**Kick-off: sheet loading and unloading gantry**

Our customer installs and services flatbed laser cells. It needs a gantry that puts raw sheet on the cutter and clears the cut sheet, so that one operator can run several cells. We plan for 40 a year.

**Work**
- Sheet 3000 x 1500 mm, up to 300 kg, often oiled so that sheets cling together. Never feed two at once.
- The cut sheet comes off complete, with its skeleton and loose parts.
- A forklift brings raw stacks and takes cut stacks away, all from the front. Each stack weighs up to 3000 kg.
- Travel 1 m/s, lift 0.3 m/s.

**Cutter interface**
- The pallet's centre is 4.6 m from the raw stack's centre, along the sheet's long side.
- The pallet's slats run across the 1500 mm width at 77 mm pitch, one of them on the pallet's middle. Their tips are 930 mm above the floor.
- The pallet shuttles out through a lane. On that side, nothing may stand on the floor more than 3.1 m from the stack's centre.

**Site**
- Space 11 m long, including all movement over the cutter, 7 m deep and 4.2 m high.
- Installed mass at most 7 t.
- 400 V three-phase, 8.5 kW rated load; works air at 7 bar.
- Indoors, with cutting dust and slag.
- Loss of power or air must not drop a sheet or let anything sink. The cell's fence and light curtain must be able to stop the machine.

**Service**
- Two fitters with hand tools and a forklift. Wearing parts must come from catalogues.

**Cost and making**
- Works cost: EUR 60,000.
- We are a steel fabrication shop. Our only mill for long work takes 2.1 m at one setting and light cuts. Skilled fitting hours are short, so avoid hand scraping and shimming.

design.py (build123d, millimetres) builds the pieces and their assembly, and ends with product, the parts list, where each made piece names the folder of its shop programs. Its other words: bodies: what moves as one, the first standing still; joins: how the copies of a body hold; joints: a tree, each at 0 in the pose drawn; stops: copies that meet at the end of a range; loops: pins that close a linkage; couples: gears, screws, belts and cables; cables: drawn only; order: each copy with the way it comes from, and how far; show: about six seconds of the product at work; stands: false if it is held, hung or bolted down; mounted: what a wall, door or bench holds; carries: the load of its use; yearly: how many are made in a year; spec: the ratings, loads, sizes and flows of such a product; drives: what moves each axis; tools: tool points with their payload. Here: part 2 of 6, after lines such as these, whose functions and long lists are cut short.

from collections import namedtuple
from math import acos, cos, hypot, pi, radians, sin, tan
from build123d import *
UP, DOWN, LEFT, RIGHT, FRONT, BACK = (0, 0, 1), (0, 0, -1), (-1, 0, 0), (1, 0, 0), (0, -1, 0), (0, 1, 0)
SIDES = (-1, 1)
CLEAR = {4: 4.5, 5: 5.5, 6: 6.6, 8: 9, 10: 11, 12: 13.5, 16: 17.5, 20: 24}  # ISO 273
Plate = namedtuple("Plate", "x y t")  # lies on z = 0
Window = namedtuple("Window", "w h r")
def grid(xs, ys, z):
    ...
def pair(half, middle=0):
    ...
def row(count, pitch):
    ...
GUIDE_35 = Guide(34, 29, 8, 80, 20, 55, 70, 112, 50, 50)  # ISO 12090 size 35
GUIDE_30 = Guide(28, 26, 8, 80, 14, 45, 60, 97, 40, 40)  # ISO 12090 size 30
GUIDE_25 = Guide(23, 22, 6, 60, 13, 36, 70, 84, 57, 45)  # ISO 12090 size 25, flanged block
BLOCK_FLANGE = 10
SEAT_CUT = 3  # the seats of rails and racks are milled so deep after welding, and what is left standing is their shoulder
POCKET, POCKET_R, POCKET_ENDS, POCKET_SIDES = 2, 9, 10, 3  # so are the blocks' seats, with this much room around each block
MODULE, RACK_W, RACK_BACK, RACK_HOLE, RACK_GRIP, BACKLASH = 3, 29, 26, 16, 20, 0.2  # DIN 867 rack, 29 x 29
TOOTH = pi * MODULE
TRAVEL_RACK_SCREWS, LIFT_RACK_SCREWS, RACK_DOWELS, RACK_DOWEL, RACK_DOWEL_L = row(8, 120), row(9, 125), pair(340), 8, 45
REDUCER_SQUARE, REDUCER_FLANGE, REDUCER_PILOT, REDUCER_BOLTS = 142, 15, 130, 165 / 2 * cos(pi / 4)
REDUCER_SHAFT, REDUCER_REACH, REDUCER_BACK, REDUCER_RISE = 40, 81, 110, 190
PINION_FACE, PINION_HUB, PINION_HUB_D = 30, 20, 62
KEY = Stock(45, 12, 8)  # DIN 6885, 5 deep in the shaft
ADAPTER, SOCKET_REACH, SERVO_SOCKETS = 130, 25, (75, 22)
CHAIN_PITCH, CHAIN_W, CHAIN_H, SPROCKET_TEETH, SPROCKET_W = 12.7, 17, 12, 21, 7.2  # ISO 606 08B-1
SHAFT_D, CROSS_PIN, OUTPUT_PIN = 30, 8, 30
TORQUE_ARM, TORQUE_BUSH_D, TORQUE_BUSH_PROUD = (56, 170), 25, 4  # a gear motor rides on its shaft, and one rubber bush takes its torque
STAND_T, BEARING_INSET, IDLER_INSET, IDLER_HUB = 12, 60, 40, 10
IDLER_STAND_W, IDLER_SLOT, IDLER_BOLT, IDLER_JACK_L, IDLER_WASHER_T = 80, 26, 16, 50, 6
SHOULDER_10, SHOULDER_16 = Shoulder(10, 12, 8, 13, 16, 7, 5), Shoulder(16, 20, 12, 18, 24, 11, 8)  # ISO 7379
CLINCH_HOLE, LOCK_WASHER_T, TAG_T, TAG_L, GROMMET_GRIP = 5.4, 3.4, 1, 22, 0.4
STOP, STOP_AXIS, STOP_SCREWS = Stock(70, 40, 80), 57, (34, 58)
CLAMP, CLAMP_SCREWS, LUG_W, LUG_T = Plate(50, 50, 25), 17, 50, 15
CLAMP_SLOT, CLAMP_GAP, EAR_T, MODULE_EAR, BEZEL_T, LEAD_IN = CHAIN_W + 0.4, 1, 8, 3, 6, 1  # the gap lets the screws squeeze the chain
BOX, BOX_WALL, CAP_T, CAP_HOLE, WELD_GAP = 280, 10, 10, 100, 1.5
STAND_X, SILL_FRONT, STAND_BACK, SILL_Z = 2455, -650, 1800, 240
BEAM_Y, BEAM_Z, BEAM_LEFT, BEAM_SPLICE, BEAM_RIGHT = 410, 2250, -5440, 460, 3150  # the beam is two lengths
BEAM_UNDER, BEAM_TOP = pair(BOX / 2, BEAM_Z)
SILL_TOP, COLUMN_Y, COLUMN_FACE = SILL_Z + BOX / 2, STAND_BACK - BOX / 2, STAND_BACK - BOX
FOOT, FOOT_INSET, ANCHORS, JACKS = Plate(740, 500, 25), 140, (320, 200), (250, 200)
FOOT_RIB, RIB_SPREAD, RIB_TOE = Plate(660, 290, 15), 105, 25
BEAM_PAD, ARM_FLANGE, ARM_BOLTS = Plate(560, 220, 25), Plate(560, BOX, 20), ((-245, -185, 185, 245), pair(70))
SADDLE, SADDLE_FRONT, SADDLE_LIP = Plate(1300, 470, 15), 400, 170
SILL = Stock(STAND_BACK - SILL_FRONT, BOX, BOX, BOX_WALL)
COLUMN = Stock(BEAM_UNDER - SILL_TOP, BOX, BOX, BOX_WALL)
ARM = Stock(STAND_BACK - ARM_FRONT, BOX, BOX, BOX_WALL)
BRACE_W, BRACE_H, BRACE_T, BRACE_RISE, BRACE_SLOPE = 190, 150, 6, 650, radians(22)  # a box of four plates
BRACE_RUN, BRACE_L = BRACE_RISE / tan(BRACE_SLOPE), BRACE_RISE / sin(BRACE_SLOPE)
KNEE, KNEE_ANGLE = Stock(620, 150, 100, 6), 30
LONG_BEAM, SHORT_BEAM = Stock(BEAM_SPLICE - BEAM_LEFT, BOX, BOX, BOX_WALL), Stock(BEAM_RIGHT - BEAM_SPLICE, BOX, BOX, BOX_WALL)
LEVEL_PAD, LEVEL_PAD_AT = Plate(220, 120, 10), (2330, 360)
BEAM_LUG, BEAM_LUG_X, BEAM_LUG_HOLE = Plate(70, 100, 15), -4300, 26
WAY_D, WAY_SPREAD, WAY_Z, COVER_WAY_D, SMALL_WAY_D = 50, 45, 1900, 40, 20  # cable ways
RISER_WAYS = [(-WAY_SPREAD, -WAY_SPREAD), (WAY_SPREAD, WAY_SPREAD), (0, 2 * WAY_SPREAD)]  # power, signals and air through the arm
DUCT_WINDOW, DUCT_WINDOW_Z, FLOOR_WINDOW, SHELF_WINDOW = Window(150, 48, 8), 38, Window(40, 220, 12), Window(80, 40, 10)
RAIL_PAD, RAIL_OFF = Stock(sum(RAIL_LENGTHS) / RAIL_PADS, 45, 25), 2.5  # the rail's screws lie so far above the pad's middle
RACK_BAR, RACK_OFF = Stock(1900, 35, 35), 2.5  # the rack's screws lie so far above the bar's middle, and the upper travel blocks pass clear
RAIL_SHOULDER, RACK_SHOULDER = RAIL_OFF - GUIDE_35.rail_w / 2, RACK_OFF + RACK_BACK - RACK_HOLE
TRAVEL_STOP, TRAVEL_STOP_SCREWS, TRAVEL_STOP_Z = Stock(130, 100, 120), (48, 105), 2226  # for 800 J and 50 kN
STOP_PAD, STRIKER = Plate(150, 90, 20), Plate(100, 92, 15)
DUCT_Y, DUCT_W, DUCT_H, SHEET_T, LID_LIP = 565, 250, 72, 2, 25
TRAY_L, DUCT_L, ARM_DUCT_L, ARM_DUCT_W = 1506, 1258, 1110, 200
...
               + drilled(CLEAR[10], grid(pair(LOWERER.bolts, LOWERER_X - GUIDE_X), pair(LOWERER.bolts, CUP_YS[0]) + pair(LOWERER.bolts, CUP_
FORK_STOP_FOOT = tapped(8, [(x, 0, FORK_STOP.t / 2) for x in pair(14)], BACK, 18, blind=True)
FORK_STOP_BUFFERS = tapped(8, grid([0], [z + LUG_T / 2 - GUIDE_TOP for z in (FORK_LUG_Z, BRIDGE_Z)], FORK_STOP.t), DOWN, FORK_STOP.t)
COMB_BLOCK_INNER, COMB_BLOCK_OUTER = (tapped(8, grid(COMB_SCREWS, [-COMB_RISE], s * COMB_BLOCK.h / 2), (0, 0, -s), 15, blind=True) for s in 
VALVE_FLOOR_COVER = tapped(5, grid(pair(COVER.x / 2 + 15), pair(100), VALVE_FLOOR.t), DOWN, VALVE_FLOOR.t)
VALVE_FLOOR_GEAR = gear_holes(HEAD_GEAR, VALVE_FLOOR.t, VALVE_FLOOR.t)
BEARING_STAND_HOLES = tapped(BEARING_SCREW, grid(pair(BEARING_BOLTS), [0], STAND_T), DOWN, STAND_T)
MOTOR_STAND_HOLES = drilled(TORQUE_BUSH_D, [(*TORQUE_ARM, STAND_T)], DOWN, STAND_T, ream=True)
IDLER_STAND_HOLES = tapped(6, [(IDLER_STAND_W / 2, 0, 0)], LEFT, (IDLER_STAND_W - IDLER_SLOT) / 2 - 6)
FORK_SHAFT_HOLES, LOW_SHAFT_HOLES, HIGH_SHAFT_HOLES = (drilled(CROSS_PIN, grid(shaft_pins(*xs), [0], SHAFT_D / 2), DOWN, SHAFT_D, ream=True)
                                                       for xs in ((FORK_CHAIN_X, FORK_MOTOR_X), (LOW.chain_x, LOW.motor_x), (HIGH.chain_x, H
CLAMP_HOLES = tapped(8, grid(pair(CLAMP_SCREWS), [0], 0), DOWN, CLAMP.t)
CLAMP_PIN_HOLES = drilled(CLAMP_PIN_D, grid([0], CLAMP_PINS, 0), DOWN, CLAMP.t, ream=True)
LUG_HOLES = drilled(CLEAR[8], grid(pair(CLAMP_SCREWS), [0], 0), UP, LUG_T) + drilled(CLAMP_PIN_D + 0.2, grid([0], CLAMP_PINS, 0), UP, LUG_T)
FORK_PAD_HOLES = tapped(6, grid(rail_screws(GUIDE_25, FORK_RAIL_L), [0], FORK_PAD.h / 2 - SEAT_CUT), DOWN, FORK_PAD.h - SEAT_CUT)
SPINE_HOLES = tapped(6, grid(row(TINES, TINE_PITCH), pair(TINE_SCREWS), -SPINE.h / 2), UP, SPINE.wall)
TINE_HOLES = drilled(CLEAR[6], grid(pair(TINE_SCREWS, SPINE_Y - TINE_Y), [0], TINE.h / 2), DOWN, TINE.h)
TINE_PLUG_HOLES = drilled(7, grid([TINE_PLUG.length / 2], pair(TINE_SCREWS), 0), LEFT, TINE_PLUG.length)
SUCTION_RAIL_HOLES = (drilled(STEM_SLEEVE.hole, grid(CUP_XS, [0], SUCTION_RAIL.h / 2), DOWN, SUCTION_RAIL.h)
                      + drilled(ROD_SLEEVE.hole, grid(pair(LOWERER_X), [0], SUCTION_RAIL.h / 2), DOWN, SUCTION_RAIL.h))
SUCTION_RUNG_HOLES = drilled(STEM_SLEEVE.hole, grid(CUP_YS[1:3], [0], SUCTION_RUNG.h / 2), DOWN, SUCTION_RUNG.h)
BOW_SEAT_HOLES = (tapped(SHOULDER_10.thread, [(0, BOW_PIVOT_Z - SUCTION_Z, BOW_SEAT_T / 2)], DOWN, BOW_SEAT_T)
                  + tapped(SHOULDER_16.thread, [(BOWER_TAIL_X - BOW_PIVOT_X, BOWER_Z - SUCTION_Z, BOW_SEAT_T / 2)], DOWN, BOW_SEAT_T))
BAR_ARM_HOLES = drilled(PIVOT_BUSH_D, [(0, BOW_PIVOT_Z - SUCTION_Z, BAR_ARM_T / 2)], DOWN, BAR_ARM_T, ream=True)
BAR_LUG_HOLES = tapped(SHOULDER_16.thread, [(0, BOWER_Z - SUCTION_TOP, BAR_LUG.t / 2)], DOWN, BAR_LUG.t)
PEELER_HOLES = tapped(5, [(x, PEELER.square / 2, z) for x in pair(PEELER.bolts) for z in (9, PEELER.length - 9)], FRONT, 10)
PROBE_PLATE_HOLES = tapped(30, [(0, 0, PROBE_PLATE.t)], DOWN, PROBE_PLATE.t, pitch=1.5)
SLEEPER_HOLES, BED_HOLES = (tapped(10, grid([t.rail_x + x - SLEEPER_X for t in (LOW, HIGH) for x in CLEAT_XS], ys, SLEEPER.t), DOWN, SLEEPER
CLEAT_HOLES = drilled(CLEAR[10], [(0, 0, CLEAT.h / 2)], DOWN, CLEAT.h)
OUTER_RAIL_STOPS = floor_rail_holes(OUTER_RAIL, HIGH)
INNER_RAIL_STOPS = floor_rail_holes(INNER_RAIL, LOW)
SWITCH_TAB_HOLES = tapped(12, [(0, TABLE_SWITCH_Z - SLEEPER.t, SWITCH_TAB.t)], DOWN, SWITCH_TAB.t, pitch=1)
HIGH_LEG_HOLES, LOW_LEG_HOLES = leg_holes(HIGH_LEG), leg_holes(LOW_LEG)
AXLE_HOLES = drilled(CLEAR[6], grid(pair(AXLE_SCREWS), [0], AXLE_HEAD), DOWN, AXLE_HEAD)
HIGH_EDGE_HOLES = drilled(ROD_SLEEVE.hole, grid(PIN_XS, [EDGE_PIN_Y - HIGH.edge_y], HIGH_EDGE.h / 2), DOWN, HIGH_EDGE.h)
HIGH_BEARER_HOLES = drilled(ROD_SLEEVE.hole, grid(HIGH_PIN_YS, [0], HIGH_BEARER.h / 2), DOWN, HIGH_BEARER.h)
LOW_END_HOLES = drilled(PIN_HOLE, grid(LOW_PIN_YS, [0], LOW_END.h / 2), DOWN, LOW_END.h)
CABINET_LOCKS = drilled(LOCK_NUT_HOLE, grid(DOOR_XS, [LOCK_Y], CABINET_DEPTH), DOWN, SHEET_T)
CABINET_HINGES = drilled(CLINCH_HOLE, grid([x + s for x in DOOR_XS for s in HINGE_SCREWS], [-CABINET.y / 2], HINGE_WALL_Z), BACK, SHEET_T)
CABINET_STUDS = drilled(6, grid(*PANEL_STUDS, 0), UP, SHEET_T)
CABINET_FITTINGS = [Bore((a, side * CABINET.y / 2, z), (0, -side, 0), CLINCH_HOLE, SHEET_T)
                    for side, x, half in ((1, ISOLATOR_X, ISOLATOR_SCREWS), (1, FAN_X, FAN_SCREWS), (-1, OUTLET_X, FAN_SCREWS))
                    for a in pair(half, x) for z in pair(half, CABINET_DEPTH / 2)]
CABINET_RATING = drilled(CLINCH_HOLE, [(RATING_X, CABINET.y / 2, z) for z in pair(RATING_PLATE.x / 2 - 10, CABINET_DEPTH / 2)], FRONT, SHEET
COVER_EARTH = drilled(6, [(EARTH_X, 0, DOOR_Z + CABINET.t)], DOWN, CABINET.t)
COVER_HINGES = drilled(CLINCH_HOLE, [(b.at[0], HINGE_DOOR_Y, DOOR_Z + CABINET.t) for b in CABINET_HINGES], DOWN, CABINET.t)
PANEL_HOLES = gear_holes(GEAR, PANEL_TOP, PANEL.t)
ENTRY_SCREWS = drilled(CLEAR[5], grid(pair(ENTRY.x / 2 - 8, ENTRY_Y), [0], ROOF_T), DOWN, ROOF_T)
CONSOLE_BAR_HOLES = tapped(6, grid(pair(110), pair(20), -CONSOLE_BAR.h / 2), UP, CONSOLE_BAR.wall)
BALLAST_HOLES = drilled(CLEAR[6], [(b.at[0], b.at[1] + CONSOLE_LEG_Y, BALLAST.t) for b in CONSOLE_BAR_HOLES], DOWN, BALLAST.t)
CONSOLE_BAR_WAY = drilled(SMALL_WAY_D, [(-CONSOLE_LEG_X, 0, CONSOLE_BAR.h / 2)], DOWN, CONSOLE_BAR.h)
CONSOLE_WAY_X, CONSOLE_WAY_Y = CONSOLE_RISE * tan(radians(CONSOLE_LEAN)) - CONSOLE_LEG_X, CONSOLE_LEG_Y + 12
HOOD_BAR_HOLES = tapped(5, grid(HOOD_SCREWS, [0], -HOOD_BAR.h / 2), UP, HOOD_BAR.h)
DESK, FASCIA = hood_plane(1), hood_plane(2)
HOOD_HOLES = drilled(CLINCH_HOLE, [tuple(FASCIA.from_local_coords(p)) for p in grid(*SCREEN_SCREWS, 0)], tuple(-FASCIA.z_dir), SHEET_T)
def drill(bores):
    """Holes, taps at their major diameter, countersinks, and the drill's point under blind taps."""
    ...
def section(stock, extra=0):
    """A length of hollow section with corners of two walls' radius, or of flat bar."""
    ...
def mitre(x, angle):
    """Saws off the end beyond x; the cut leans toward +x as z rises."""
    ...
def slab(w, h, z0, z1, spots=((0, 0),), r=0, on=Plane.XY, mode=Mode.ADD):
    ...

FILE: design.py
def disc(d, z0, z1, spots=((0, 0),), on=Plane.XY, mode=Mode.ADD):
    with BuildSketch(on.offset(z0)) as outline:
        with Locations(*[p[:2] for p in spots]):
            Circle(d / 2)
    extrude(outline.sketch, z1 - z0, dir=on.z_dir, mode=mode)


def prism(corners, z0, z1, on=Plane.XY, r=0, mode=Mode.ADD):
    with BuildSketch(on.offset(z0)) as outline:
        Polygon(*corners, align=None)
        if r:
            fillet(outline.vertices(), r)
    extrude(outline.sketch, z1 - z0, dir=on.z_dir, mode=mode)


def hexagon(flats, z0, z1, mode=Mode.ADD):
    with BuildSketch(Plane.XY.offset(z0)) as outline:
        RegularPolygon(flats / 2, 6, major_radius=False)
    extrude(outline.sketch, z1 - z0, dir=UP, mode=mode)


def spun(profile):
    with BuildSketch(Plane.XZ) as half:
        Polygon(*profile, align=None)
    revolve(half.sketch, Axis.Z)


def fold(line, t, length, on=Plane.YZ):
    """Sheet bent along its middle line, with an inner radius of one thickness."""
    points = [Vector(p) for p in line]
    ways = [(b - a).normalized() for a, b in zip(points, points[1:])]
    turns = list(zip([ways[0], *ways], [*ways, ways[-1]]))
    shifts = [Vector(UP).cross(a + b) * (t / 2 / (1 + a.dot(b))) for a, b in turns]
    with BuildSketch(on.offset(-length / 2)) as cut:
        Polygon(*[p - s for p, s in zip(points, shifts)], *[p + s for p, s in zip(points, shifts)][::-1], align=None)
        for p, s, (a, b) in list(zip(points, shifts, turns))[1:-1]:
            inward = s if a.cross(b).Z > 0 else -s
            fillet(cut.vertices().sort_by_distance(p + inward)[0], t)
            fillet(cut.vertices().sort_by_distance(p - inward)[0], 2 * t)
    extrude(cut.sketch, length, dir=on.z_dir)


def mirrored(half):
    return [*half, *[(-x, y) for x, y in half[::-1]]]


CUT = Mode.SUBTRACT
ALONG_Y = Plane((0, 0, 0), x_dir=UP, z_dir=BACK)  # sketches in (z, x) for features that run along y


def sawn(stock, bores=()):
    with BuildPart() as p:
        section(stock)
        drill(bores)
    return p.part


def flat(plate, bores=(), r=0):
    with BuildPart() as p:
        slab(plate.x, plate.y, 0, plate.t, r=r)
        drill(bores)
    return p.part


def seat_bar(stock, shoulder, bores):
    """A welded bar with a milled seat, which runs from the shoulder across the bar's middle."""
    with BuildPart() as p:
        section(stock)
        slab(stock.length, stock.w, stock.h / 2 - SEAT_CUT, stock.h / 2, [(0, shoulder + stock.w / (2 if shoulder < 0 else -2))], mode=CUT)
        drill(bores)
    return p.part


def pocket(guide):
    return Window(guide.block_l + 2 * POCKET_ENDS, guide.block_w + 2 * POCKET_SIDES, POCKET_R)


def rib(plate, toe=12):
    """A triangular rib with blunt toes, its right angle at the origin."""
    with BuildPart() as p:
        prism([(0, 0), (plate.x, 0), (plate.x, toe), (toe, plate.y), (0, plate.y)], -plate.t / 2, plate.t / 2)
    return p.part


# Stands and beam

def make_foot_plate():
    return flat(FOOT, FOOT_ANCHORS + FOOT_JACKS, r=10)


def make_foot_rib():
    seat, jaw = SILL_Z - BOX / 2 - FOOT.t, BOX / 2 + WELD_GAP
    with BuildPart() as p:
        prism(mirrored([(FOOT_RIB.x / 2, 0), (FOOT_RIB.x / 2, RIB_TOE), (jaw + 20, FOOT_RIB.y), (jaw, FOOT_RIB.y), (jaw, seat)]), -FOOT_RIB.t / 2, FOOT_RIB.t / 2)
    return p.part


def make_sill():
    return sawn(SILL)


def make_sill_cap():
    """Closes the sill, and is the foot's outer rib."""
    foot = FOOT.t - SILL_Z
    with BuildPart() as p:
        prism(mirrored([(FOOT_RIB.x / 2, foot), (FOOT_RIB.x / 2, foot + RIB_TOE), (BOX / 2, BOX / 2)]), 0, CAP_T)
        fillet(p.edges().filter_by(Axis.Z).group_by(Axis.Y)[-1], 2 * BOX_WALL)
        disc(CAP_HOLE, 0, CAP_T, mode=CUT)
    return p.part


def make_left_column():
    return sawn(COLUMN, COLUMN_VENT)


def make_right_column():
    return sawn(COLUMN, COLUMN_CABINET + COLUMN_COVER + COLUMN_REGULATOR + COLUMN_WAYS + COLUMN_EARTH)


def make_brace_side():
    with BuildPart() as p:
        prism([(0, 0), (BRACE_H / sin(BRACE_SLOPE), 0), (BRACE_RUN, BRACE_RISE - BRACE_H / cos(BRACE_SLOPE)), (BRACE_RUN, BRACE_RISE)], -BRACE_T / 2, BRACE_T / 2)
    return p.part


def brace_strip(depth):
    """The strip whose underside lies so deep under the brace's back; x runs up the slope from the toe."""
    start, end = depth / tan(BRACE_SLOPE), BRACE_L - depth * tan(BRACE_SLOPE)
    with BuildPart() as p:
        slab(end - start, BRACE_W - 2 * BRACE_T, 0, BRACE_T, [((start + end) / 2, 0)])
    return p.part


def make_brace_top():
    return brace_strip(BRACE_T)


def make_brace_bottom():
    return brace_strip(BRACE_H)


def make_knee():
    with BuildPart() as p:
        section(KNEE, extra=KNEE.h)
        mitre(-KNEE.length / 2, 90 - KNEE_ANGLE)
        mitre(KNEE.length / 2, -KNEE_ANGLE)
    return p.part


def make_left_arm():
    return sawn(ARM, LEFT_ARM_WAY + LEFT_ARM_CARRIER)


def make_right_arm():
    return sawn(ARM, ARM_TANK + ARM_DUCT_FIXING + ARM_WAYS)


def make_blanking_disc():
    with BuildPart() as p:
        disc(CAP_HOLE + 10, 0, PLUG_T)
    return p.part


def make_tube_cap():
    with BuildPart() as p:
        slab(BOX, BOX, 0, CAP_T, r=2 * BOX_WALL)
        disc(CAP_HOLE, 0, CAP_T, mode=CUT)
    return p.part


def make_arm_flange():
    with BuildPart() as p:
        slab(ARM_FLANGE.x, ARM_FLANGE.y, 0, ARM_FLANGE.t)
        disc(CLEAR[16], 0, ARM_FLANGE.t, grid(*ARM_BOLTS, 0), mode=CUT)
    return p.part


def make_saddle():
    with BuildPart() as p:
        prism(mirrored([(SADDLE.x / 2, 0), (SADDLE.x / 2, SADDLE_LIP), (BOX / 2, SADDLE.y)]), 0, SADDLE.t, r=10)
    return p.part


def make_long_beam():
    return sawn(LONG_BEAM, LONG_BEAM_DUCT + LONG_BEAM_CARRIER)


def make_short_beam():
    return sawn(SHORT_BEAM, SHORT_BEAM_DUCT)


def make_diaphragm():
    side = BOX - 2 * (BOX_WALL + WELD_GAP)
    with BuildPart() as p:
        slab(side, side, 0, CAP_T, r=BOX_WALL + 2)
        disc(CAP_HOLE, 0, CAP_T, mode=CUT)
    return p.part


def make_beam_pad():
    return flat(BEAM_PAD, BEAM_PAD_HOLES, r=10)


def make_level_pad():
    return flat(LEVEL_PAD, r=5)


def make_beam_lug():
    """Takes a shackle when the beam is lifted on."""
    eye = [(0, BEAM_LUG.y - BEAM_LUG.x / 2)]
    with BuildPart() as p:
        slab(BEAM_LUG.x, BEAM_LUG.y, -BEAM_LUG.t / 2, BEAM_LUG.t / 2, [(0, BEAM_LUG.y / 2)])
        fillet(p.edges().filter_by(Axis.Z).group_by(Axis.Y)[-1], 30)
        disc(BEAM_LUG_HOLE, -BEAM_LUG.t, BEAM_LUG.t, eye, mode=CUT)
    return p.part


def make_rail_pad():
    return seat_bar(RAIL_PAD, RAIL_SHOULDER, RAIL_PAD_HOLES)


def make_rack_bar():
    return seat_bar(RACK_BAR, RACK_SHOULDER, RACK_BAR_HOLES + RACK_BAR_DOWELS)


def make_switch_flag():
    return sawn(FLAG)


def make_stop_block():
    return sawn(STOP, STOP_HOLES)


def make_stop_pad():
    return flat(STOP_PAD, STOP_PAD_HOLES, r=5)


def make_travel_stop():
    return sawn(TRAVEL_STOP, TRAVEL_STOP_HOLES)


def channel(length, width, screws):
    half = (width - SHEET_T) / 2
    fold([(-half, DUCT_H), (-half, SHEET_T / 2), (half, SHEET_T / 2), (half, DUCT_H)], SHEET_T, length)
    disc(CLEAR[6], 0, SHEET_T, screws, mode=CUT)


def make_chain_tray():
    with BuildPart() as p:
        channel(TRAY_L - 1, DUCT_W, grid(DUCT_SCREWS, [DUCT_SCREW_Y], 0))
        disc(CLEAR[5], 0, SHEET_T, grid([LONG_CARRIER_FIXED - 20 - TRAY_XS[1]], LONG_CARRIER_EARS, 0), mode=CUT)
    return p.part


def make_trough_guide():
    return sawn(TROUGH_GUIDE)


def make_duct():
    with BuildPart() as p:
        channel(DUCT_L - 1, DUCT_W, grid(DUCT_SCREWS, [DUCT_SCREW_Y], 0))
        drill(DUCT_HOLES)
    return p.part


def make_corner_duct():
    with BuildPart() as p:
        channel(DUCT_L - 1, DUCT_W, grid(DUCT_SCREWS, [DUCT_SCREW_Y], 0))
        slab(DUCT_WINDOW.h, DUCT_WINDOW.w, 0, DUCT_W, [(DUCT_WINDOW_Z, ARM_DUCT_X - DUCT_XS[-1])], r=DUCT_WINDOW.r, on=ALONG_Y, mode=CUT)
        drill(DUCT_HOLES)
    return p.part


def make_arm_duct():
    with BuildPart() as p:
        channel(ARM_DUCT_L, ARM_DUCT_W, grid(ARM_DUCT_SCREWS, [0], 0))
        disc(WAY_D, 0, SHEET_T, [(COLUMN_Y + y - ARM_DUCT_Y, -x) for x, y in RISER_WAYS], mode=CUT)
        drill(ARM_DUCT_HOLES)
    return p.part


def lid(length, width, screws, closed):
    half, top = (width + SHEET_T) / 2, DUCT_H + 1.5 * SHEET_T
    with BuildPart() as p:
        fold([(-half, top - LID_LIP), (-half, top), (half, top), (half, top - LID_LIP)], SHEET_T, length)
        if closed:
            fold([(0, top), (length / 2 + 5, top), (length / 2 + 5, 1)], SHEET_T, width - 4 * SHEET_T, on=Plane.XZ)
        disc(CLEAR[4], -width, width, [(DUCT_H - 13, x) for x in screws], on=ALONG_Y, mode=CUT)
    return p.part


def make_duct_lid():
    return lid(DUCT_L - 1, DUCT_W, LID_SCREWS, closed=False)


def make_corner_lid():
    return lid(DUCT_L - 1, DUCT_W, LID_SCREWS, closed=True)


def make_arm_lid():
    return lid(ARM_DUCT_L, ARM_DUCT_W, ARM_LID_SCREWS, closed=True)


def make_box_cover():
    """Covers the valves on the head, and the air unit on the column."""
    x, y, top, foot = (COVER.x - COVER.t) / 2, (COVER.y - COVER.t) / 2, COVER_H - COVER.t / 2, COVER.t / 2
    with BuildPart() as p:
        fold(mirrored([(x + COVER_FOOT, foot), (x, foot), (x, top)]), COVER.t, COVER.y - 5 * COVER.t, on=Plane.XZ)
        fold(mirrored([(y, 1), (y, top)]), COVER.t, COVER.x - 5 * COVER.t)
        disc(CLEAR[5], 0, COVER.t, grid(pair(COVER.x / 2 + 15), pair(100), 0), mode=CUT)
        disc(COVER_WAY_D, -COVER.x, 0, [(0, COVER_WAY_Z)], on=Plane.YZ, mode=CUT)
    return p.part


# Carriage and ram

def carriage_blank():
    with BuildPart() as p:
        slab(CARRIAGE_RIGHT - CARRIAGE_LEFT, CARRIAGE_TOP - CARRIAGE_BOTTOM, 0, CARRIAGE_T, [((CARRIAGE_LEFT + CARRIAGE_RIGHT) / 2, (CARRIAGE_TOP + CARRIAGE_BOTTOM) / 2 - BEAM_Z)])
        chamfer(p.edges().filter_by(Axis.Z).group_by(Axis.Y)[0], 30)
        disc(PINION_WAY, 0, CARRIAGE_T, [(x, z - BEAM_Z) for x, z in (TRAVEL_PINION, LIFT_PINION)], mode=CUT)
    return p.part


def make_carriage_plate():
    travel, lift, blank = pocket(GUIDE_35), pocket(GUIDE_30), carriage_blank()
    with BuildPart() as p:
        add(blank)
        slab(travel.w, travel.h, 0, POCKET, TRAVEL_POCKETS, r=travel.r, mode=CUT)
        slab(lift.h, lift.w, CARRIAGE_T - POCKET, CARRIAGE_T, LIFT_POCKETS, r=lift.r, mode=CUT)
        drill(CARRIAGE_BLOCKS + CARRIAGE_TRAVEL + CARRIAGE_LIFT + CARRIAGE_SWITCHES)
    return p.part


def make_striker():
    return flat(STRIKER, r=5)


def make_shelf_strut():
    """Carries the shelf over the duct."""
    reach, drop = SHELF_BACK - CARRIAGE_BACK, CARRIAGE_TOP - BEAM_TOP - 25
    with BuildPart() as p:
        prism([(0, 0), (0, -drop), (150, -drop), (150, 60 - drop), (reach, -20), (reach, 0)], 0, STRUT_T)
        prism([(45, -35), (45, -170), (150, -170), (400, -35)], 0, STRUT_T, r=8, mode=CUT)
        drill(STRUT_HOLES)
    return p.part


def make_shelf():
    with BuildPart() as p:
        slab(CARRIAGE_RIGHT - CARRIAGE_LEFT, SHELF_BACK - CARRIAGE_FACE, 0, SHELF_T, [((CARRIAGE_LEFT + CARRIAGE_RIGHT) / 2, (SHELF_BACK + CARRIAGE_FACE) / 2)], r=3)
        slab(260, 200 + SOCKET_REACH, 0, SHELF_T, [(LIFT_PINION[0], CARRIAGE_BACK + REDUCER_PLATE.t + REDUCER_BACK + SOCKET_REACH / 2)], r=10, mode=CUT)
        slab(SHELF_WINDOW.w, SHELF_WINDOW.h, 0, SHELF_T, grid([SHORT_CARRIER_X], [SHORT_CARRIER_YS[1], SHELF_WAY], 0), r=SHELF_WINDOW.r, mode=CUT)
        disc(CLEAR[6], 0, SHELF_T, grid([CARRIAGE_LEFT + STRUT_INSET + STRUT_T / 2, CARRIAGE_RIGHT - STRUT_INSET - STRUT_T / 2], SHELF_SCREWS, 0), mode=CUT)
        drill(SHELF_CARRIER + SHELF_TEE)
    return p.part


def make_carrier_post():
    with BuildPart() as p:
        slab(POST.x, POST.y, 0, POST.t, [(0, POST.y / 2)])
        disc(CLEAR[6], 0, POST.t, grid(pair(SHORT_CARRIER.w / 2 + CARRIER_EAR), [SHORT_CARRIER_ENDS[0] + 20 - SHELF_TOP], 0), mode=CUT)
    return p.part


def make_balancer_seat():
    with BuildPart() as p:
        slab(BALANCER_SEAT.x, BALANCER_SEAT.y, 0, BALANCER_SEAT.t, [(0, CARRIAGE_FACE - BALANCER_Y - BALANCER_SEAT.y / 2)])
        disc(56, 0, BALANCER_SEAT.t, mode=CUT)
        drill(BALANCER_SEAT_HOLES)
    return p.part


def make_reducer_plate():
    """The slots set the pinion's play in the rack."""
    with BuildPart() as p:
        slab(REDUCER_PLATE.x, REDUCER_PLATE.y, 0, REDUCER_PLATE.t, r=REDUCER_PLATE_R)
        disc(REDUCER_PILOT, 0, REDUCER_PLATE.t, mode=CUT)
        chamfer(p.faces().sort_by(Axis.Z)[-1].inner_wires()[0].edges(), 0.5)
        with BuildSketch():
            with GridLocations(2 * REDUCER_SLOTS[0], 2 * REDUCER_SLOTS[1], 2, 2):
                SlotCenterToCenter(REDUCER_SLOT, CLEAR[10], rotation=90)
        extrude(amount=REDUCER_PLATE.t, mode=CUT)
        drill(REDUCER_PLATE_HOLES)
    return p.part


def make_ram_tube():
    return sawn(RAM, RAM_WAYS)


def make_ram_back():
    with BuildPart() as p:
        slab(RAM_BACK.x, RAM_BACK.y, 0, RAM_SEAT_T)
        for left, right in RAM_LANDS:
            slab(right - left, RAM_BACK.y, RAM_SEAT_T, RAM_BACK.t, [(-(left + right) / 2, 0)])
        drill(RAM_RAILS + RAM_RACK + RAM_RACK_DOWELS + RAM_STOPS + RAM_FIXTURE)
    return p.part


def make_ram_flange():
    return flat(RAM_FLANGE, RAM_FLANGE_HOLES, r=20)


def make_ram_rib():
    return rib(RAM_RIB)


def make_ram_lug():
    with BuildPart() as p:
        slab(RAM_LUG.x, RAM_LUG.y, -RAM_LUG.t / 2, RAM_LUG.t / 2, [(RAM.w / 2 + RAM_LUG.x / 2 - BALANCER_X, -30)])
        chamfer(p.edges().filter_by(Axis.Z).group_by(Axis.X)[-1], 15)
        disc(22, -RAM_LUG.t / 2, RAM_LUG.t / 2, mode=CUT)
    return p.part


def make_lug_rib():
    return rib(LUG_RIB)


def make_carrier_arm():
    with BuildPart() as p:
        slab(CARRIER_ARM.x, CARRIER_ARM.y, 0, CARRIER_ARM.t, [(RAM.w / 2 + CARRIER_ARM.x / 2 - SHORT_CARRIER_X, 0)])
        disc(CLEAR[6], 0, CARRIER_ARM.t, grid(pair(SHORT_CARRIER.w / 2 + CARRIER_EAR), [SHORT_CARRIER_ENDS[1] + 20 - CARRIER_ARM_Z], 0), mode=CUT)
    return p.part


# Head and forks

def make_head_plate():
    with BuildPart() as p:
        slab(HEAD_PLATE.x, HEAD_PLATE.y, 0, HEAD_PLATE.t, [(0, HEAD_PLATE_Y)], r=20)
        disc(60, 0, HEAD_PLATE.t, [(0, -255)], mode=CUT)
        drill(HEAD_BOLTS + HEAD_DOWELS)
    return p.part


def make_guide_beam():
    return sawn(GUIDE_BEAM)


def make_cross_beam():
    return sawn(CROSS_BEAM)


def make_middle_beam():
    return sawn(MIDDLE_BEAM, MIDDLE_BEAM_PORT)

def guide_blank():
    """Carries the fork blocks; its outer ears take the suction frame's cylinders, its inner ones the fork stops."""
    ears = grid([LOWERER_X - GUIDE_X], [CUP_YS[0], CUP_YS[3]], 0)
    with BuildPart() as p:
        slab(GUIDE_PLATE.x, GUIDE_PLATE.y, 0, GUIDE_PLATE.t)
        slab(200, 116, 0, GUIDE_PLATE.t, [(x - 42, y) for x, y, _ in ears], r=8)
        slab(*FORK_STOP_EAR, 0, GUIDE_PLATE.t, grid([FORK_STOP_X + 8 - GUIDE_X], pair(FORK_STOP_Y), 0), r=8)
        disc(46, 0, GUIDE_PLATE.t, ears, mode=CUT)
    return p.part


def guide_plate(pockets, bores):
    seat, blank = pocket(GUIDE_25), guide_blank()
    with BuildPart() as p:
        add(blank)
        slab(seat.h, seat.w, GUIDE_PLATE.t - POCKET, GUIDE_PLATE.t, pockets, r=seat.r, mode=CUT)
        drill(bores + GUIDE_SWITCHES + GUIDE_CLEAR)
    return p.part


def make_guide_plate():
    return guide_plate(GUIDE_POCKETS, GUIDE_BLOCKS)


def make_left_guide_plate():
    return guide_plate(LEFT_GUIDE_POCKETS, LEFT_GUIDE_BLOCKS)


def make_hanger():
    with BuildPart() as p:
        slab(HANGER.x, HANGER.y, 0, HANGER.t, [(0, -HANGER.y / 2)])
        slab(36, 110, 0, HANGER.t, [(0, -155)], r=12, mode=CUT)
        with BuildSketch():
            with Locations(*grid(COMB_SCREWS, [STRIPPER_Z + COMB_FLOAT / 2 - HEAD_TOP], 0)):
                SlotOverall(COMB_FLOAT + SHOULDER_10.d, SHOULDER_10.d + COMB_PLAY, rotation=90)
        extrude(amount=HANGER.t, mode=CUT)
    return p.part


def make_comb_block():
    return sawn(COMB_BLOCK, COMB_BLOCK_INNER + COMB_BLOCK_OUTER)


def make_stripper():
    wide, deep = STRIPPER_TOOTH
    with BuildPart() as p:
        slab(STRIPPER.x, STRIPPER.y, 0, STRIPPER.t)
        slab(wide, deep, 0, STRIPPER.t, grid(row(STRIPPER_TEETH, TINE_PITCH), [-(STRIPPER.y + deep) / 2], 0))
        disc(CLEAR[8], 0, STRIPPER.t, [(x + s, 0) for x in pair(GUIDE_X) for s in COMB_SCREWS], mode=CUT)
    return p.part


def make_comb_rib():
    return flat(COMB_RIB)


def make_valve_floor():
    with BuildPart() as p:
        slab(VALVE_FLOOR.x, VALVE_FLOOR.y, 0, VALVE_FLOOR.t, r=5)
        slab(FLOOR_WINDOW.w, FLOOR_WINDOW.h, 0, VALVE_FLOOR.t, r=FLOOR_WINDOW.r, mode=CUT)
        drill(VALVE_FLOOR_COVER + VALVE_FLOOR_GEAR)
    return p.part


def bearing_stand(rise):
    """An upright plate with the shaft's axis at the origin and its foot so far below. It is open upward, so the shaft lifts out with all that is on it."""
    width, bore = 156, 40
    with BuildPart() as p:
        prism(mirrored([(40, -rise), (width / 2, -42), (width / 2, 38), (width / 2 - 12, 50)]), 0, STAND_T)
        disc(bore, 0, STAND_T, mode=CUT)
        slab(bore, width, 0, STAND_T, [(0, width / 2)], mode=CUT)
        drill(BEARING_STAND_HOLES)
    return p.part


def motor_stand(rise):
    """The torque arm: it rises beside the shaft to the rubber bush."""
    (inner, outer), top = pair(28, TORQUE_ARM[0]), TORQUE_ARM[1] + 30
    with BuildPart() as p:
        prism([(-40, -rise), (40, -rise), (outer, -42), (outer, top), (inner, top), (inner, -30), (-40, -42)], 0, STAND_T)
        chamfer(p.edges().filter_by(Axis.Z).group_by(Axis.Y)[-1], 12)
        drill(MOTOR_STAND_HOLES)
    return p.part


def idler_stand(rise):
    """A jack screw pushes the idler's bolt along the slot, and holds it against the chain's pull."""
    with BuildPart() as p:
        with BuildSketch():
            Polygon(*mirrored([(IDLER_STAND_W / 2, -rise), (IDLER_STAND_W / 2, 15), (28, 27)]), align=None)
            SlotCenterToCenter(IDLER_SLOT, CLEAR[IDLER_BOLT], mode=CUT)
        extrude(amount=STAND_T / 2, both=True)
        drill(IDLER_STAND_HOLES)
    return p.part


def make_head_bearing_stand():
    return bearing_stand(FORK_SHAFT_Z - HEAD_TOP)


def make_head_motor_stand():
    return motor_stand(FORK_SHAFT_Z - HEAD_TOP)


def make_head_idler_stand():
    return idler_stand(FORK_SHAFT_Z - HEAD_TOP)


def shaft(ends, bores):
    with BuildPart() as p:
        disc(SHAFT_D, *ends, on=Plane.YZ)
        drill(bores)
    return p.part


def make_fork_shaft():
    return shaft(FORK_SHAFT, FORK_SHAFT_HOLES)


def make_fork_stop():
    with BuildPart() as p:
        slab(FORK_STOP.x, FORK_STOP.y, 0, FORK_STOP.t, [(0, FORK_STOP.y / 2)])
        drill(FORK_STOP_FOOT + FORK_STOP_BUFFERS)
    return p.part


def make_fork_stop_rib():
    return rib(FORK_STOP_RIB, toe=15)


def make_chain_clamp():
    with BuildPart() as p:
        slab(CLAMP.x, CLAMP.y, -CLAMP.t, 0)
        slab(CLAMP_SLOT, CLAMP.y, CLAMP_GAP - CHAIN_H, 0, mode=CUT)
        drill(CLAMP_HOLES + CLAMP_PIN_HOLES)
    return p.part


def chain_lug(reach):
    """Lies on the chain at the origin and reaches so far along x to what it pulls."""
    with BuildPart() as p:
        slab(reach + LUG_NOSE, LUG_W, 0, LUG_T, [((reach - LUG_NOSE) / 2, 0)])
        drill(LUG_HOLES)
    return p.part


def make_fork_lug():
    return chain_lug(FRONT_ARM_X - FORK_ARM.w / 2 - FORK_CHAIN_X)


def make_fork_bridge():
    return chain_lug(REAR_ARM_X + FORK_ARM.w / 2 - FORK_CHAIN_X)


def make_bridge_riser():
    return sawn(RISER)


def make_fork_arm():
    return sawn(FORK_ARM)


def make_fork_rail_pad():
    return seat_bar(FORK_PAD, FORK_SHOULDER, FORK_PAD_HOLES)


def make_fork_arm_cap():
    return flat(Plate(FORK_ARM.w, FORK_ARM.h, PLUG_T), r=2 * FORK_ARM.wall)


def make_fork_post():
    return sawn(FORK_POST)


def make_post_web():
    return rib(POST_WEB)


def make_gusset():
    return rib(GUSSET, toe=8)


def make_spine():
    return sawn(SPINE, SPINE_HOLES)


def make_spine_cap():
    return flat(Plate(SPINE.w, SPINE.h, PLUG_T), r=2 * SPINE.wall)


def make_tine():
    with BuildPart() as p:
        section(TINE, extra=TINE.h)
        mitre(-TINE.length / 2, TINE_MITRE)
        mitre(TINE.length / 2, 0)
        drill(TINE_HOLES)
    return p.part


def make_tine_plug():
    return sawn(TINE_PLUG, TINE_PLUG_HOLES)


def sleeve(pipe, length=SUCTION_RAIL.h):
    with BuildPart() as p:
        disc(pipe.d, 0, length)
        disc(pipe.d - 2 * pipe.wall, 0, length, mode=CUT)
    return p.part


def make_stem_sleeve():
    return sleeve(STEM_SLEEVE)


def make_rod_sleeve():
    return sleeve(ROD_SLEEVE)


def make_suction_rail():
    return sawn(SUCTION_RAIL, SUCTION_RAIL_HOLES)


def make_suction_rung():
    return sawn(SUCTION_RUNG, SUCTION_RUNG_HOLES)


def make_suction_tie():
    return sawn(SUCTION_TIE)


def make_bow_seat():
    """Straddles the first rung, which lies at the origin; the end bar's pivot is below, and the cylinder's tail above."""
    jaw, under = SUCTION_RUNG.h / 2, BOW_PIVOT_Z - BOW_LOBE - SUCTION_Z
    (left, right), (low, top) = pair(20, BOWER_TAIL_X - BOW_PIVOT_X), pair(20, BOWER_Z - SUCTION_Z)
    with BuildPart() as p:
        prism([(-BOW_LOBE, under), (BOW_LOBE, under), (left, -40), (right, low), (right, top), (left, top), (left, jaw + 14), (-BOW_LOBE, jaw + 14)], -BOW_SEAT_T / 2, BOW_SEAT_T / 2, r=5)
        slab(2 * jaw, 2 * jaw + 0.5, -BOW_SEAT_T, BOW_SEAT_T, [(0, -0.25)], mode=CUT)
        drill(BOW_SEAT_HOLES)
    return p.part


def make_bar_arm():
    """Reaches from the end bar under the first rung, which lies at the origin, to the pivot."""
    root, (under, over) = END_BAR_X + END_BAR.w / 2 - BOW_PIVOT_X, pair(BOW_LOBE, BOW_PIVOT_Z - SUCTION_Z)
    with BuildPart() as p:
        prism([(root, BOW_LOBE), (root, -BOW_LOBE), (root + 15, -BOW_LOBE), (-30, under), (BOW_LOBE, under), (BOW_LOBE, over), (-20, over), (root + 25, BOW_LOBE)], -BAR_ARM_T / 2, BAR_ARM_T / 2)
        fillet(p.edges().filter_by(Axis.Z).group_by(Axis.X)[-1], 12)
        drill(BAR_ARM_HOLES)
    return p.part


def make_probe_plate():
    with BuildPart() as p:
        slab(PROBE_PLATE.x, PROBE_PLATE.y, 0, PROBE_PLATE.t, [(0, PROBE_PLATE.y / 2 - 40)], r=8)
        drill(PROBE_PLATE_HOLES)
    return p.part


def make_end_bar():
    return sawn(END_BAR)


def make_bar_lug():
    with BuildPart() as p:
        slab(BAR_LUG.x, BAR_LUG.y, -BAR_LUG.t / 2, BAR_LUG.t / 2, [(0, BAR_LUG.y / 2)])
        fillet(p.edges().filter_by(Axis.Z).group_by(Axis.Y)[-1], 10)
        drill(BAR_LUG_HOLES)
    return p.part


def make_cup_plate():
    with BuildPart() as p:
        slab(CUP_PLATE.x, CUP_PLATE.y, 0, CUP_PLATE.t, r=8)
        disc(12.5, 0, CUP_PLATE.t, grid(row(3, SMALL_CUP_X), [0], 0), mode=CUT)
    return p.part


def make_peel_seat():
    with BuildPart() as p:
        slab(PEEL_SEAT.x, PEEL_SEAT.y, 0, PEEL_SEAT.t, [(0, PEEL_SEAT.y / 2)])
        disc(6, 0, PEEL_SEAT.t, [(b.at[0], b.at[2] + PEELER_Z - SUCTION_UNDER) for b in PEELER_HOLES], mode=CUT)
    return p.part


# Track and tables

def make_sleeper():
    with BuildPart() as p:
        slab(SLEEPER.x, SLEEPER.y, 0, SLEEPER.t, r=6)
        disc(CLEAR[12], 0, SLEEPER.t, grid(pair(SLEEPER_ANCHOR), [0], 0), mode=CUT)
        drill(SLEEPER_HOLES)
    return p.part


def make_drive_bed():
    with BuildPart() as p:
        slab(BED.x, BED.y, 0, BED.t, r=6)
        disc(CLEAR[12], 0, BED.t, grid(pair(SLEEPER_ANCHOR), pair(BED_ANCHOR), 0), mode=CUT)
        drill(BED_HOLES)
    return p.part


def make_bed_tie():
    return flat(TIE)


def make_outer_rail():
    return sawn(OUTER_RAIL, OUTER_RAIL_STOPS)


def make_inner_rail():
    return sawn(INNER_RAIL, INNER_RAIL_STOPS)


def make_rail_cleat():
    return sawn(CLEAT, CLEAT_HOLES)


def make_track_bearing_stand():
    return bearing_stand(TABLE_SHAFT_Z - BED.t)


def make_track_motor_stand():
    return motor_stand(TABLE_SHAFT_Z - BED.t)


def make_track_idler_stand():
    return idler_stand(TABLE_SHAFT_Z - SLEEPER.t)


def make_switch_tab():
    with BuildPart() as p:
        slab(SWITCH_TAB.x, SWITCH_TAB.y, 0, SWITCH_TAB.t, [(0, SWITCH_TAB.y / 2)])
        drill(SWITCH_TAB_HOLES)
    return p.part


def make_low_shaft():
    return shaft(LOW_SHAFT, LOW_SHAFT_HOLES)


def make_high_shaft():
    return shaft(HIGH_SHAFT, HIGH_SHAFT_HOLES)


def make_high_leg():
    return sawn(HIGH_LEG, HIGH_LEG_HOLES)


def make_low_leg():
    return sawn(LOW_LEG, LOW_LEG_HOLES)


def make_high_bearer():
    return sawn(HIGH_BEARER, HIGH_BEARER_HOLES)


def make_pin_sleeve():
    return sleeve(ROD_SLEEVE, HIGH_BEARER.h)


def make_low_bearer():
    return sawn(LOW_BEARER)


def make_high_joist():
    return sawn(HIGH_JOIST)


def make_low_joist():
    return sawn(LOW_JOIST)


def make_high_edge_tube():
    return sawn(HIGH_EDGE, HIGH_EDGE_HOLES)


def make_low_edge_tube():
    return sawn(LOW_EDGE)


def make_low_end_tube():
    return sawn(LOW_END, LOW_END_HOLES)


def make_outrigger():
    return sawn(OUTRIGGER)


def make_high_deck():
    with BuildPart() as p:
        slab(HIGH.deck.x, HIGH.deck.y, 0, HIGH.deck.t, r=12)
        disc(PIN_HOLE, 0, HIGH.deck.t, grid(PIN_XS, pair(EDGE_PIN_Y), 0) + grid(pair(HIGH.rail_x), HIGH_PIN_YS, 0), mode=CUT)
    return p.part


def make_low_deck():
    with BuildPart() as p:
        slab(LOW.deck.x, LOW.deck.y, 0, LOW.deck.t, r=12)
        disc(PIN_HOLE, 0, LOW.deck.t, grid(pair(LOW_END_X), LOW_PIN_YS, 0), mode=CUT)
    return p.part


def make_side_panel():
    return flat(SIDE_PANEL)


def make_back_stop():
    return flat(BACK_STOP)


def make_table_lug():
    return chain_lug(LOW.chain_x - LOW.rail_x - LEG_X / 2)


def make_sweeper():
    """Sweeps slugs off the rail, and meets the buffer."""
    with BuildPart() as p:
        slab(SWEEPER.x, SWEEPER.y, 0, SWEEPER.t, [(0, SWEEPER.y / 2)], r=4)
        disc(CLEAR[6], 0, SWEEPER.t, grid(pair(SWEEPER_SCREWS[0]), [SWEEPER_SCREWS[1] - SWEEPER_Z], 0), mode=CUT)
    return p.part


def make_wheel():
    half = WHEEL_W / 2
    with BuildPart() as p:
        disc(WHEEL_D, -half, half)
        disc(WHEEL_FLANGE_D, -half, WHEEL_FLANGE - half)
        disc(WHEEL_FLANGE_D, half - WHEEL_FLANGE, half)
        disc(WHEEL_BORE, -half, half, mode=CUT)
        disc(BALL_SEAT, -BALL_W, half, mode=CUT)
        disc(CIRCLIP_D, BALL_W, BALL_W + CIRCLIP_GROOVE, mode=CUT)
        chamfer(p.faces().sort_by(Axis.Z)[-1].edges() + p.faces().sort_by(Axis.Z)[0].outer_wire().edges(), LEAD_IN)
    return p.part


def make_axle():
    with BuildPart() as p:
        disc(AXLE_HEAD_D, 0, AXLE_HEAD)
        disc(AXLE_D, -AXLE_L, 0)
        chamfer(p.faces().sort_by(Axis.Z)[0].edges(), LEAD_IN)
        drill(AXLE_HOLES)
    return p.part


def make_wheel_spacer():
    with BuildPart() as p:
        disc(SPACER_D, 0, SPACER_L)
        disc(SPACER_BORE, 0, SPACER_L, mode=CUT)
    return p.part


def make_sheet_pin():
    with BuildPart() as p:
        spun([(0, 0), (PIN_D / 2, 0), (PIN_D / 2, PIN_H - PIN_TAPER), (PIN_TIP_D / 2, PIN_H), (0, PIN_H)])
        disc(PIN_SHANK_D, -PIN_SHANK, 0)
        chamfer(p.faces().sort_by(Axis.Z)[0].edges(), LEAD_IN)
    return p.part


def make_stack_pin():
    return make_sheet_pin()


# Cabinet and console

def make_cabinet_shell():
    y, back, front, middle = (CABINET.y - CABINET.t) / 2, CABINET.t / 2, CABINET_DEPTH - CABINET.t / 2, CABINET_DEPTH / 2
    column = CABINET_Y - COLUMN_Y
    with BuildPart() as p:
        fold(mirrored([(y - CABINET_LIP, front), (y, front), (y, back)]), CABINET.t, CABINET.x)
        disc(CLEAR[10], 0, CABINET.t, grid([z - CABINET_Z for z in CABINET_BOLTS[0]], [column + s for s in CABINET_BOLTS[1]], 0), mode=CUT)
        disc(WAY_D, 0, CABINET.t, grid([WAY_Z - CABINET_Z], pair(WAY_SPREAD, column), 0), mode=CUT)
        disc(CLEAR[6], 0, CABINET.t, [(EARTH_X, column)], mode=CUT)
        slab(ISOLATOR_CUT, ISOLATOR_CUT, 0, CABINET.y, [(middle, ISOLATOR_X)], on=ALONG_Y, mode=CUT)
        slab(FAN_CUT, FAN_CUT, 0, CABINET.y, [(middle, FAN_X)], on=ALONG_Y, mode=CUT)
        slab(FAN_CUT, FAN_CUT, -CABINET.y, 0, [(middle, OUTLET_X)], on=ALONG_Y, mode=CUT)
        drill(CABINET_LOCKS + CABINET_HINGES + CABINET_STUDS + CABINET_FITTINGS + CABINET_RATING)
    return p.part


def make_cabinet_roof():
    with BuildPart() as p:
        slab(CABINET.y, CABINET_DEPTH, 0, ROOF_T, r=2 * CABINET.t)
        disc(CLEAR[8], 0, ROOF_T, grid(*EYES, 0), mode=CUT)
    return p.part


def make_cabinet_floor():
    with BuildPart() as p:
        slab(CABINET.y, CABINET_DEPTH, 0, ROOF_T, r=2 * CABINET.t)
        slab(ENTRY.x - 40, ENTRY.y - 20, 0, ROOF_T, [(ENTRY_Y, 0)], r=5, mode=CUT)
        drill(ENTRY_SCREWS)
    return p.part


def make_cabinet_lintel():
    """Joins the shell's lips at roof and floor, so that the gasket bears all round."""
    return flat(LINTEL)


def make_cabinet_cover():
    """The door: a pan with four rims."""
    x, y, face = CABINET.x / 2 + ROOF_T + DOOR_GAP, CABINET.y / 2 + DOOR_GAP, DOOR_Z + CABINET.t / 2
    with BuildPart() as p:
        fold(mirrored([(x, face - DOOR_RIM), (x, face)]), CABINET.t, 2 * y - 4 * CABINET.t, on=Plane.XZ)
        fold(mirrored([(y, face - DOOR_RIM), (y, face)]), CABINET.t, 2 * x - 4 * CABINET.t)
        disc(CLEAR[6], DOOR_Z, face + CABINET.t, grid(DOOR_XS, [LOCK_Y], 0), mode=CUT)
        drill(COVER_EARTH + COVER_HINGES)
    return p.part


def make_gear_panel():
    y, foot, top = PANEL.y / 2, CABINET.t + PANEL.t / 2, PANEL_TOP - PANEL.t / 2
    with BuildPart() as p:
        fold([(PANEL_Y + a, z) for a, z in mirrored([(y + 35, foot), (y, foot), (y, top)])], PANEL.t, PANEL.x)
        disc(CLEAR[6], 0, foot + PANEL.t, grid(*PANEL_STUDS, 0), mode=CUT)
        drill(PANEL_HOLES)
    return p.part


def make_cabinet_bracket():
    return rib(CABINET_BRACKET, toe=25)


def make_rating_plate():
    with BuildPart() as p:
        slab(RATING_PLATE.x, RATING_PLATE.y, 0, RATING_PLATE.t, r=4)
        disc(CLEAR[4], 0, RATING_PLATE.t, grid(pair(RATING_PLATE.x / 2 - 10), [0], 0), mode=CUT)
    return p.part


def make_console_base():
    t = CONSOLE_BASE.t
    x, y = (CONSOLE_BASE.x - t) / 2, (CONSOLE_BASE.y - t) / 2
    with BuildPart() as p:
        fold(mirrored([(y, -CONSOLE_SKIRT), (y, -t / 2)]), t, CONSOLE_BASE.x - 5 * t)
        fold(mirrored([(x, -CONSOLE_SKIRT), (x, -t / 2)]), t, CONSOLE_BASE.y - 5 * t, on=Plane.XZ)
        disc(CLEAR[12], -t, 0, grid(*CASTORS, 0), mode=CUT)
        disc(CLEAR[6], -t, 0, [(b.at[0], b.at[1] + CONSOLE_LEG_Y) for b in CONSOLE_BAR_HOLES], mode=CUT)
        disc(SMALL_WAY_D, -t, 0, [(-CONSOLE_LEG_X, CONSOLE_LEG_Y)], mode=CUT)
    return p.part


def make_console_ballast():
    return flat(BALLAST, BALLAST_HOLES, r=10)


def make_console_bar():
    return sawn(CONSOLE_BAR, CONSOLE_BAR_HOLES + CONSOLE_BAR_WAY)


def make_console_leg():
    with BuildPart() as p:
        section(CONSOLE_LEG, extra=CONSOLE_LEG.h)
        for x in pair(CONSOLE_LEG.length / 2):
            mitre(x, CONSOLE_LEAN)
    return p.part


def make_console_floor():
    with BuildPart() as p:
        slab(CONSOLE_FLOOR.x, CONSOLE_FLOOR.y, 0, CONSOLE_FLOOR.t, r=2)
        disc(CLEAR[5], 0, CONSOLE_FLOOR.t, grid(pair((HOOD_W - HOOD_BAR.w) / 2), HOOD_SCREWS, 0), mode=CUT)
        disc(SMALL_WAY_D, 0, CONSOLE_FLOOR.t, [(CONSOLE_WAY_X, CONSOLE_WAY_Y - CONSOLE_FLOOR_Y)], mode=CUT)
    return p.part


def make_hood():
    with BuildPart() as p:
        fold(HOOD[:5], SHEET_T, HOOD_W)
        slab(*SCREEN_CUT, -SHEET_T - 1, 1, on=FASCIA, mode=CUT)
        disc(BUTTON_HOLE, -SHEET_T - 1, 1, grid(BUTTON_XS, [0], 0), on=DESK, mode=CUT)
        drill(HOOD_HOLES)
    return p.part


def make_hood_cheek():
    with BuildPart() as p:
        with BuildSketch():
            Polygon(*HOOD[::-1], align=None)
            offset(amount=SHEET_T)
            split(bisect_by=Plane.XZ, keep=Keep.BOTTOM)
        extrude(amount=SHEET_T)
    return p.part


def make_hood_back():
    return flat(Plate(HOOD_W, hypot(HOOD[4][0] - HOOD[5][0], HOOD[4][1]) - 3, SHEET_T))


def make_hood_bar():
    return sawn(HOOD_BAR, HOOD_BAR_HOLES)



CAP_HEADS = {5: (8.5, 4), 6: (10, 5), 8: (13, 6), 10: (16, 8), 12: (18, 10), 14: (21, 12)}  # ISO 4762: head, key
BUTTON_HEADS = {4: (7.6, 2.2, 2.5), 5: (9.5, 2.75, 3), 6: (10.5, 3.3, 4)}  # ISO 7380: head, height, key
FLATS = {5: 8, 6: 10, 8: 13, 12: 18, 16: 24, 20: 30}


def make_cap_screw(d, length):
    head, key = CAP_HEADS[d]
    with BuildPart() as p:
        disc(d, -length, 0)
        disc(head, 0, d)
        hexagon(key, 0.45 * d, d, mode=CUT)
    return p.part


def make_button_screw(d, length):
    head, high, key = BUTTON_HEADS[d]
    with BuildPart() as p:
        spun([(0, -length), (d / 2, -length), (d / 2, 0), (head / 2, 0), (head / 2, 0.25 * high), (0.62 * key, high), (0, high)])
        hexagon(key, 0.4 * high, high, mode=CUT)
    return p.part


def make_shoulder_screw(size):
    """The shoulder bears on z = 0, and is 0.04 under size."""
    with BuildPart() as p:
        disc(size.thread, -size.reach, 0)
        disc(size.d - 0.04, 0, size.length)
        disc(size.head, size.length, size.length + size.high)
        hexagon(size.key, size.length + 0.4 * size.high, size.length + size.high, mode=CUT)
    return p.part


def make_set_screw(d, length):
    with BuildPart() as p:
        disc(d, -length, 0)
        hexagon(d / 2, -d / 2, 0, mode=CUT)
    return p.part


def make_bolt(d, length):
    with BuildPart() as p:
        disc(d, -length, 0)
        hexagon(FLATS[d], 0, 0.625 * d)
    return p.part


def make_nut(d, high):
    with BuildPart() as p:
        hexagon(FLATS[d], 0, high)
        disc(d, 0, high, mode=CUT)
    return p.part


def make_ring(outside, bore, high):
    with BuildPart() as p:
        disc(outside, 0, high)
        if bore:
            disc(bore, 0, high, mode=CUT)
    return p.part


def make_clinch_nut(d, hole, outside, high):
    with BuildPart() as p:
        disc(outside, 0, high)
        disc(hole, -0.9, 0)
        disc(d, -0.9, high, mode=CUT)
    return p.part


def make_pivot_bush():
    with BuildPart() as p:
        disc(18, 0, PIVOT_FLANGE)
        disc(PIVOT_BUSH_D + 0.03, -8, 0)
        disc(SHOULDER_10.d, -8, PIVOT_FLANGE, mode=CUT)
    return p.part


def make_torque_bush():
    with BuildPart() as p:
        disc(TORQUE_BUSH_D + 0.04, 0, STAND_T)
        disc(16, -TORQUE_BUSH_PROUD, STAND_T + TORQUE_BUSH_PROUD)
        disc(10.2, -TORQUE_BUSH_PROUD, STAND_T + TORQUE_BUSH_PROUD, mode=CUT)
    return p.part


def make_ring_terminal():
    with BuildPart() as p:
        disc(12, 0, TAG_T)
        slab(TAG_L, 6, 0, TAG_T, [(TAG_L / 2, 0)])
        slab(10, 6, 0, 6, [(TAG_L - 5, 0)])
        disc(6.4, 0, TAG_T, mode=CUT)
    return p.part


def make_anchor(d, grip):
    with BuildPart() as p:
        disc(d, -grip, 1.6 * d)
        disc(2 * d - 3, 0, 3)
        hexagon(FLATS[d], 3, 3 + 0.9 * d)
    return p.part


def rail_outline(guide, play=0):
    half, high = guide.rail_w / 2 + play, guide.rail_h
    return mirrored([(half, 0), (half, 0.3 * high + play), (half - 4, 0.45 * high + play), (half - 4, 0.55 * high - play), (half, 0.7 * high - play), (half, high + play)])


def make_guide_rail(guide, length):
    spots = grid(rail_screws(guide, length), [0], 0)
    with BuildPart() as p:
        prism(rail_outline(guide), -length / 2, length / 2, on=Plane.YZ)
        disc(guide.screw + 1, 0, guide.grip, spots, mode=CUT)
        disc(CAP_HEADS[guide.screw][0] + 1, guide.grip, guide.rail_h, spots, mode=CUT)
    return p.part

def make_guide_block(guide):
    flanged = guide is GUIDE_25
    waist = 46 if flanged else guide.block_w
    with BuildPart() as p:
        slab(guide.block_l, waist - 2, 7, guide.height - 1)
        slab(0.72 * guide.block_l, waist, 6, guide.height)
        if flanged:
            slab(0.72 * guide.block_l, guide.block_w, guide.height - BLOCK_FLANGE, guide.height)
            disc(CLEAR[6], 0, guide.height, [b.at for b in block_holes(guide)], mode=CUT)
        else:
            drill(block_holes(guide))
        prism(rail_outline(guide, 0.03), -guide.block_l, guide.block_l, on=Plane.YZ, mode=CUT)
    return p.part


def make_rack(teeth, screws):
    """The pitch line is the x axis; each end lies in the middle of a gap."""
    slope, half, end = tan(radians(20)), TOOTH / 4, teeth * TOOTH / 2
    tooth = mirrored([(half + 1.25 * MODULE * slope, -1.25 * MODULE), (half - MODULE * slope, MODULE)])
    spots = grid(screws, [-RACK_HOLE], 0)
    with BuildPart() as p:
        prism([(-end, -1.25 * MODULE), (-end, -RACK_BACK), (end, -RACK_BACK), (end, -1.25 * MODULE), *[(x + a, y) for x in row(teeth, TOOTH)[::-1] for a, y in tooth]], 0, RACK_W)
        disc(CLEAR[8], 0, RACK_GRIP, spots, mode=CUT)
        disc(14, RACK_GRIP, RACK_W, spots, mode=CUT)
        disc(RACK_DOWEL, 0, RACK_W, grid(RACK_DOWELS, [-RACK_HOLE], 0), mode=CUT)
    return p.part


def make_pinion(teeth):
    """Involute teeth, one of them on +x."""
    pitch_r = MODULE * teeth / 2
    base, root, tip = pitch_r * cos(radians(20)), pitch_r - 1.25 * MODULE, pitch_r + MODULE

    def flank(r, k, side):
        roll = acos(min(base / r, 1))
        turn = 2 * pi * k / teeth + side * ((TOOTH / 2 - BACKLASH) / 2 / pitch_r + tan(radians(20)) - radians(20) - tan(roll) + roll)
        return r * cos(turn), r * sin(turn)

    start = REDUCER_REACH - PINION_FACE - PINION_HUB
    with BuildPart() as p:
        with BuildSketch(Plane.XY.offset(REDUCER_REACH - PINION_FACE)):
            with BuildLine():
                for k in range(teeth):
                    for side in SIDES:
                        ThreePointArc(flank(base, k, side), flank(pitch_r, k, side), flank(tip, k, side))
                    Line(flank(tip, k, -1), flank(tip, k, 1))
                    Polyline(flank(base, k, 1), flank(root, k, 1), flank(root, k + 1, -1), flank(base, k + 1, -1))
            make_face()
        extrude(amount=PINION_FACE)
        disc(PINION_HUB_D, start, start + PINION_HUB)
        disc(REDUCER_SHAFT, start, REDUCER_REACH, mode=CUT)
        slab(KEY.h, KEY.w, start, REDUCER_REACH, [(REDUCER_SHAFT / 2 - 0.7, 0)], mode=CUT)
        drill(PINION_SET)
    return p.part


def make_key():
    with BuildPart() as p:
        slab(KEY.h, KEY.w, REDUCER_REACH - 3 - KEY.length, REDUCER_REACH - 3, [(REDUCER_SHAFT / 2 - 1, 0)])
    return p.part


def make_reducer(servo):
    """Right-angle planetary reducer: the output is along +z, the motor stands on +y."""
    neck = [(-REDUCER_BACK, 0)]
    with BuildPart() as p:
        slab(REDUCER_SQUARE, REDUCER_SQUARE, -REDUCER_FLANGE, 0, r=10)
        disc(REDUCER_PILOT - 0.04, 0, 10)
        disc(136, -REDUCER_BACK - 65, -REDUCER_FLANGE)
        chamfer(p.faces().sort_by(Axis.Z)[0].edges(), 10)
        disc(94, 0, REDUCER_RISE, neck, on=ALONG_Y)
        slab(ADAPTER, ADAPTER, REDUCER_RISE - 90, REDUCER_RISE - 25, neck, r=10, on=ALONG_Y)
        slab(servo.square, servo.square, REDUCER_RISE - 25, REDUCER_RISE, neck, r=10, on=ALONG_Y)
        disc(servo.pilot, REDUCER_RISE - 7, REDUCER_RISE, neck, on=ALONG_Y, mode=CUT)
        disc(servo.shaft + 14.1, 0, REDUCER_RISE, neck, on=ALONG_Y, mode=CUT)
        disc(servo.shaft + 28.2, REDUCER_RISE - 90.1, REDUCER_RISE - 69.9, neck, on=ALONG_Y, mode=CUT)
        disc(REDUCER_SHAFT + 0.1, -REDUCER_BACK - 30.1, 10, mode=CUT)
        disc(90.2, -50.1, -19.9, mode=CUT)
        disc(CLEAR[10], -REDUCER_FLANGE, 0, [b.at for b in REDUCER_PLATE_HOLES], mode=CUT)
        drill(reducer_holes(servo))
    return p.part
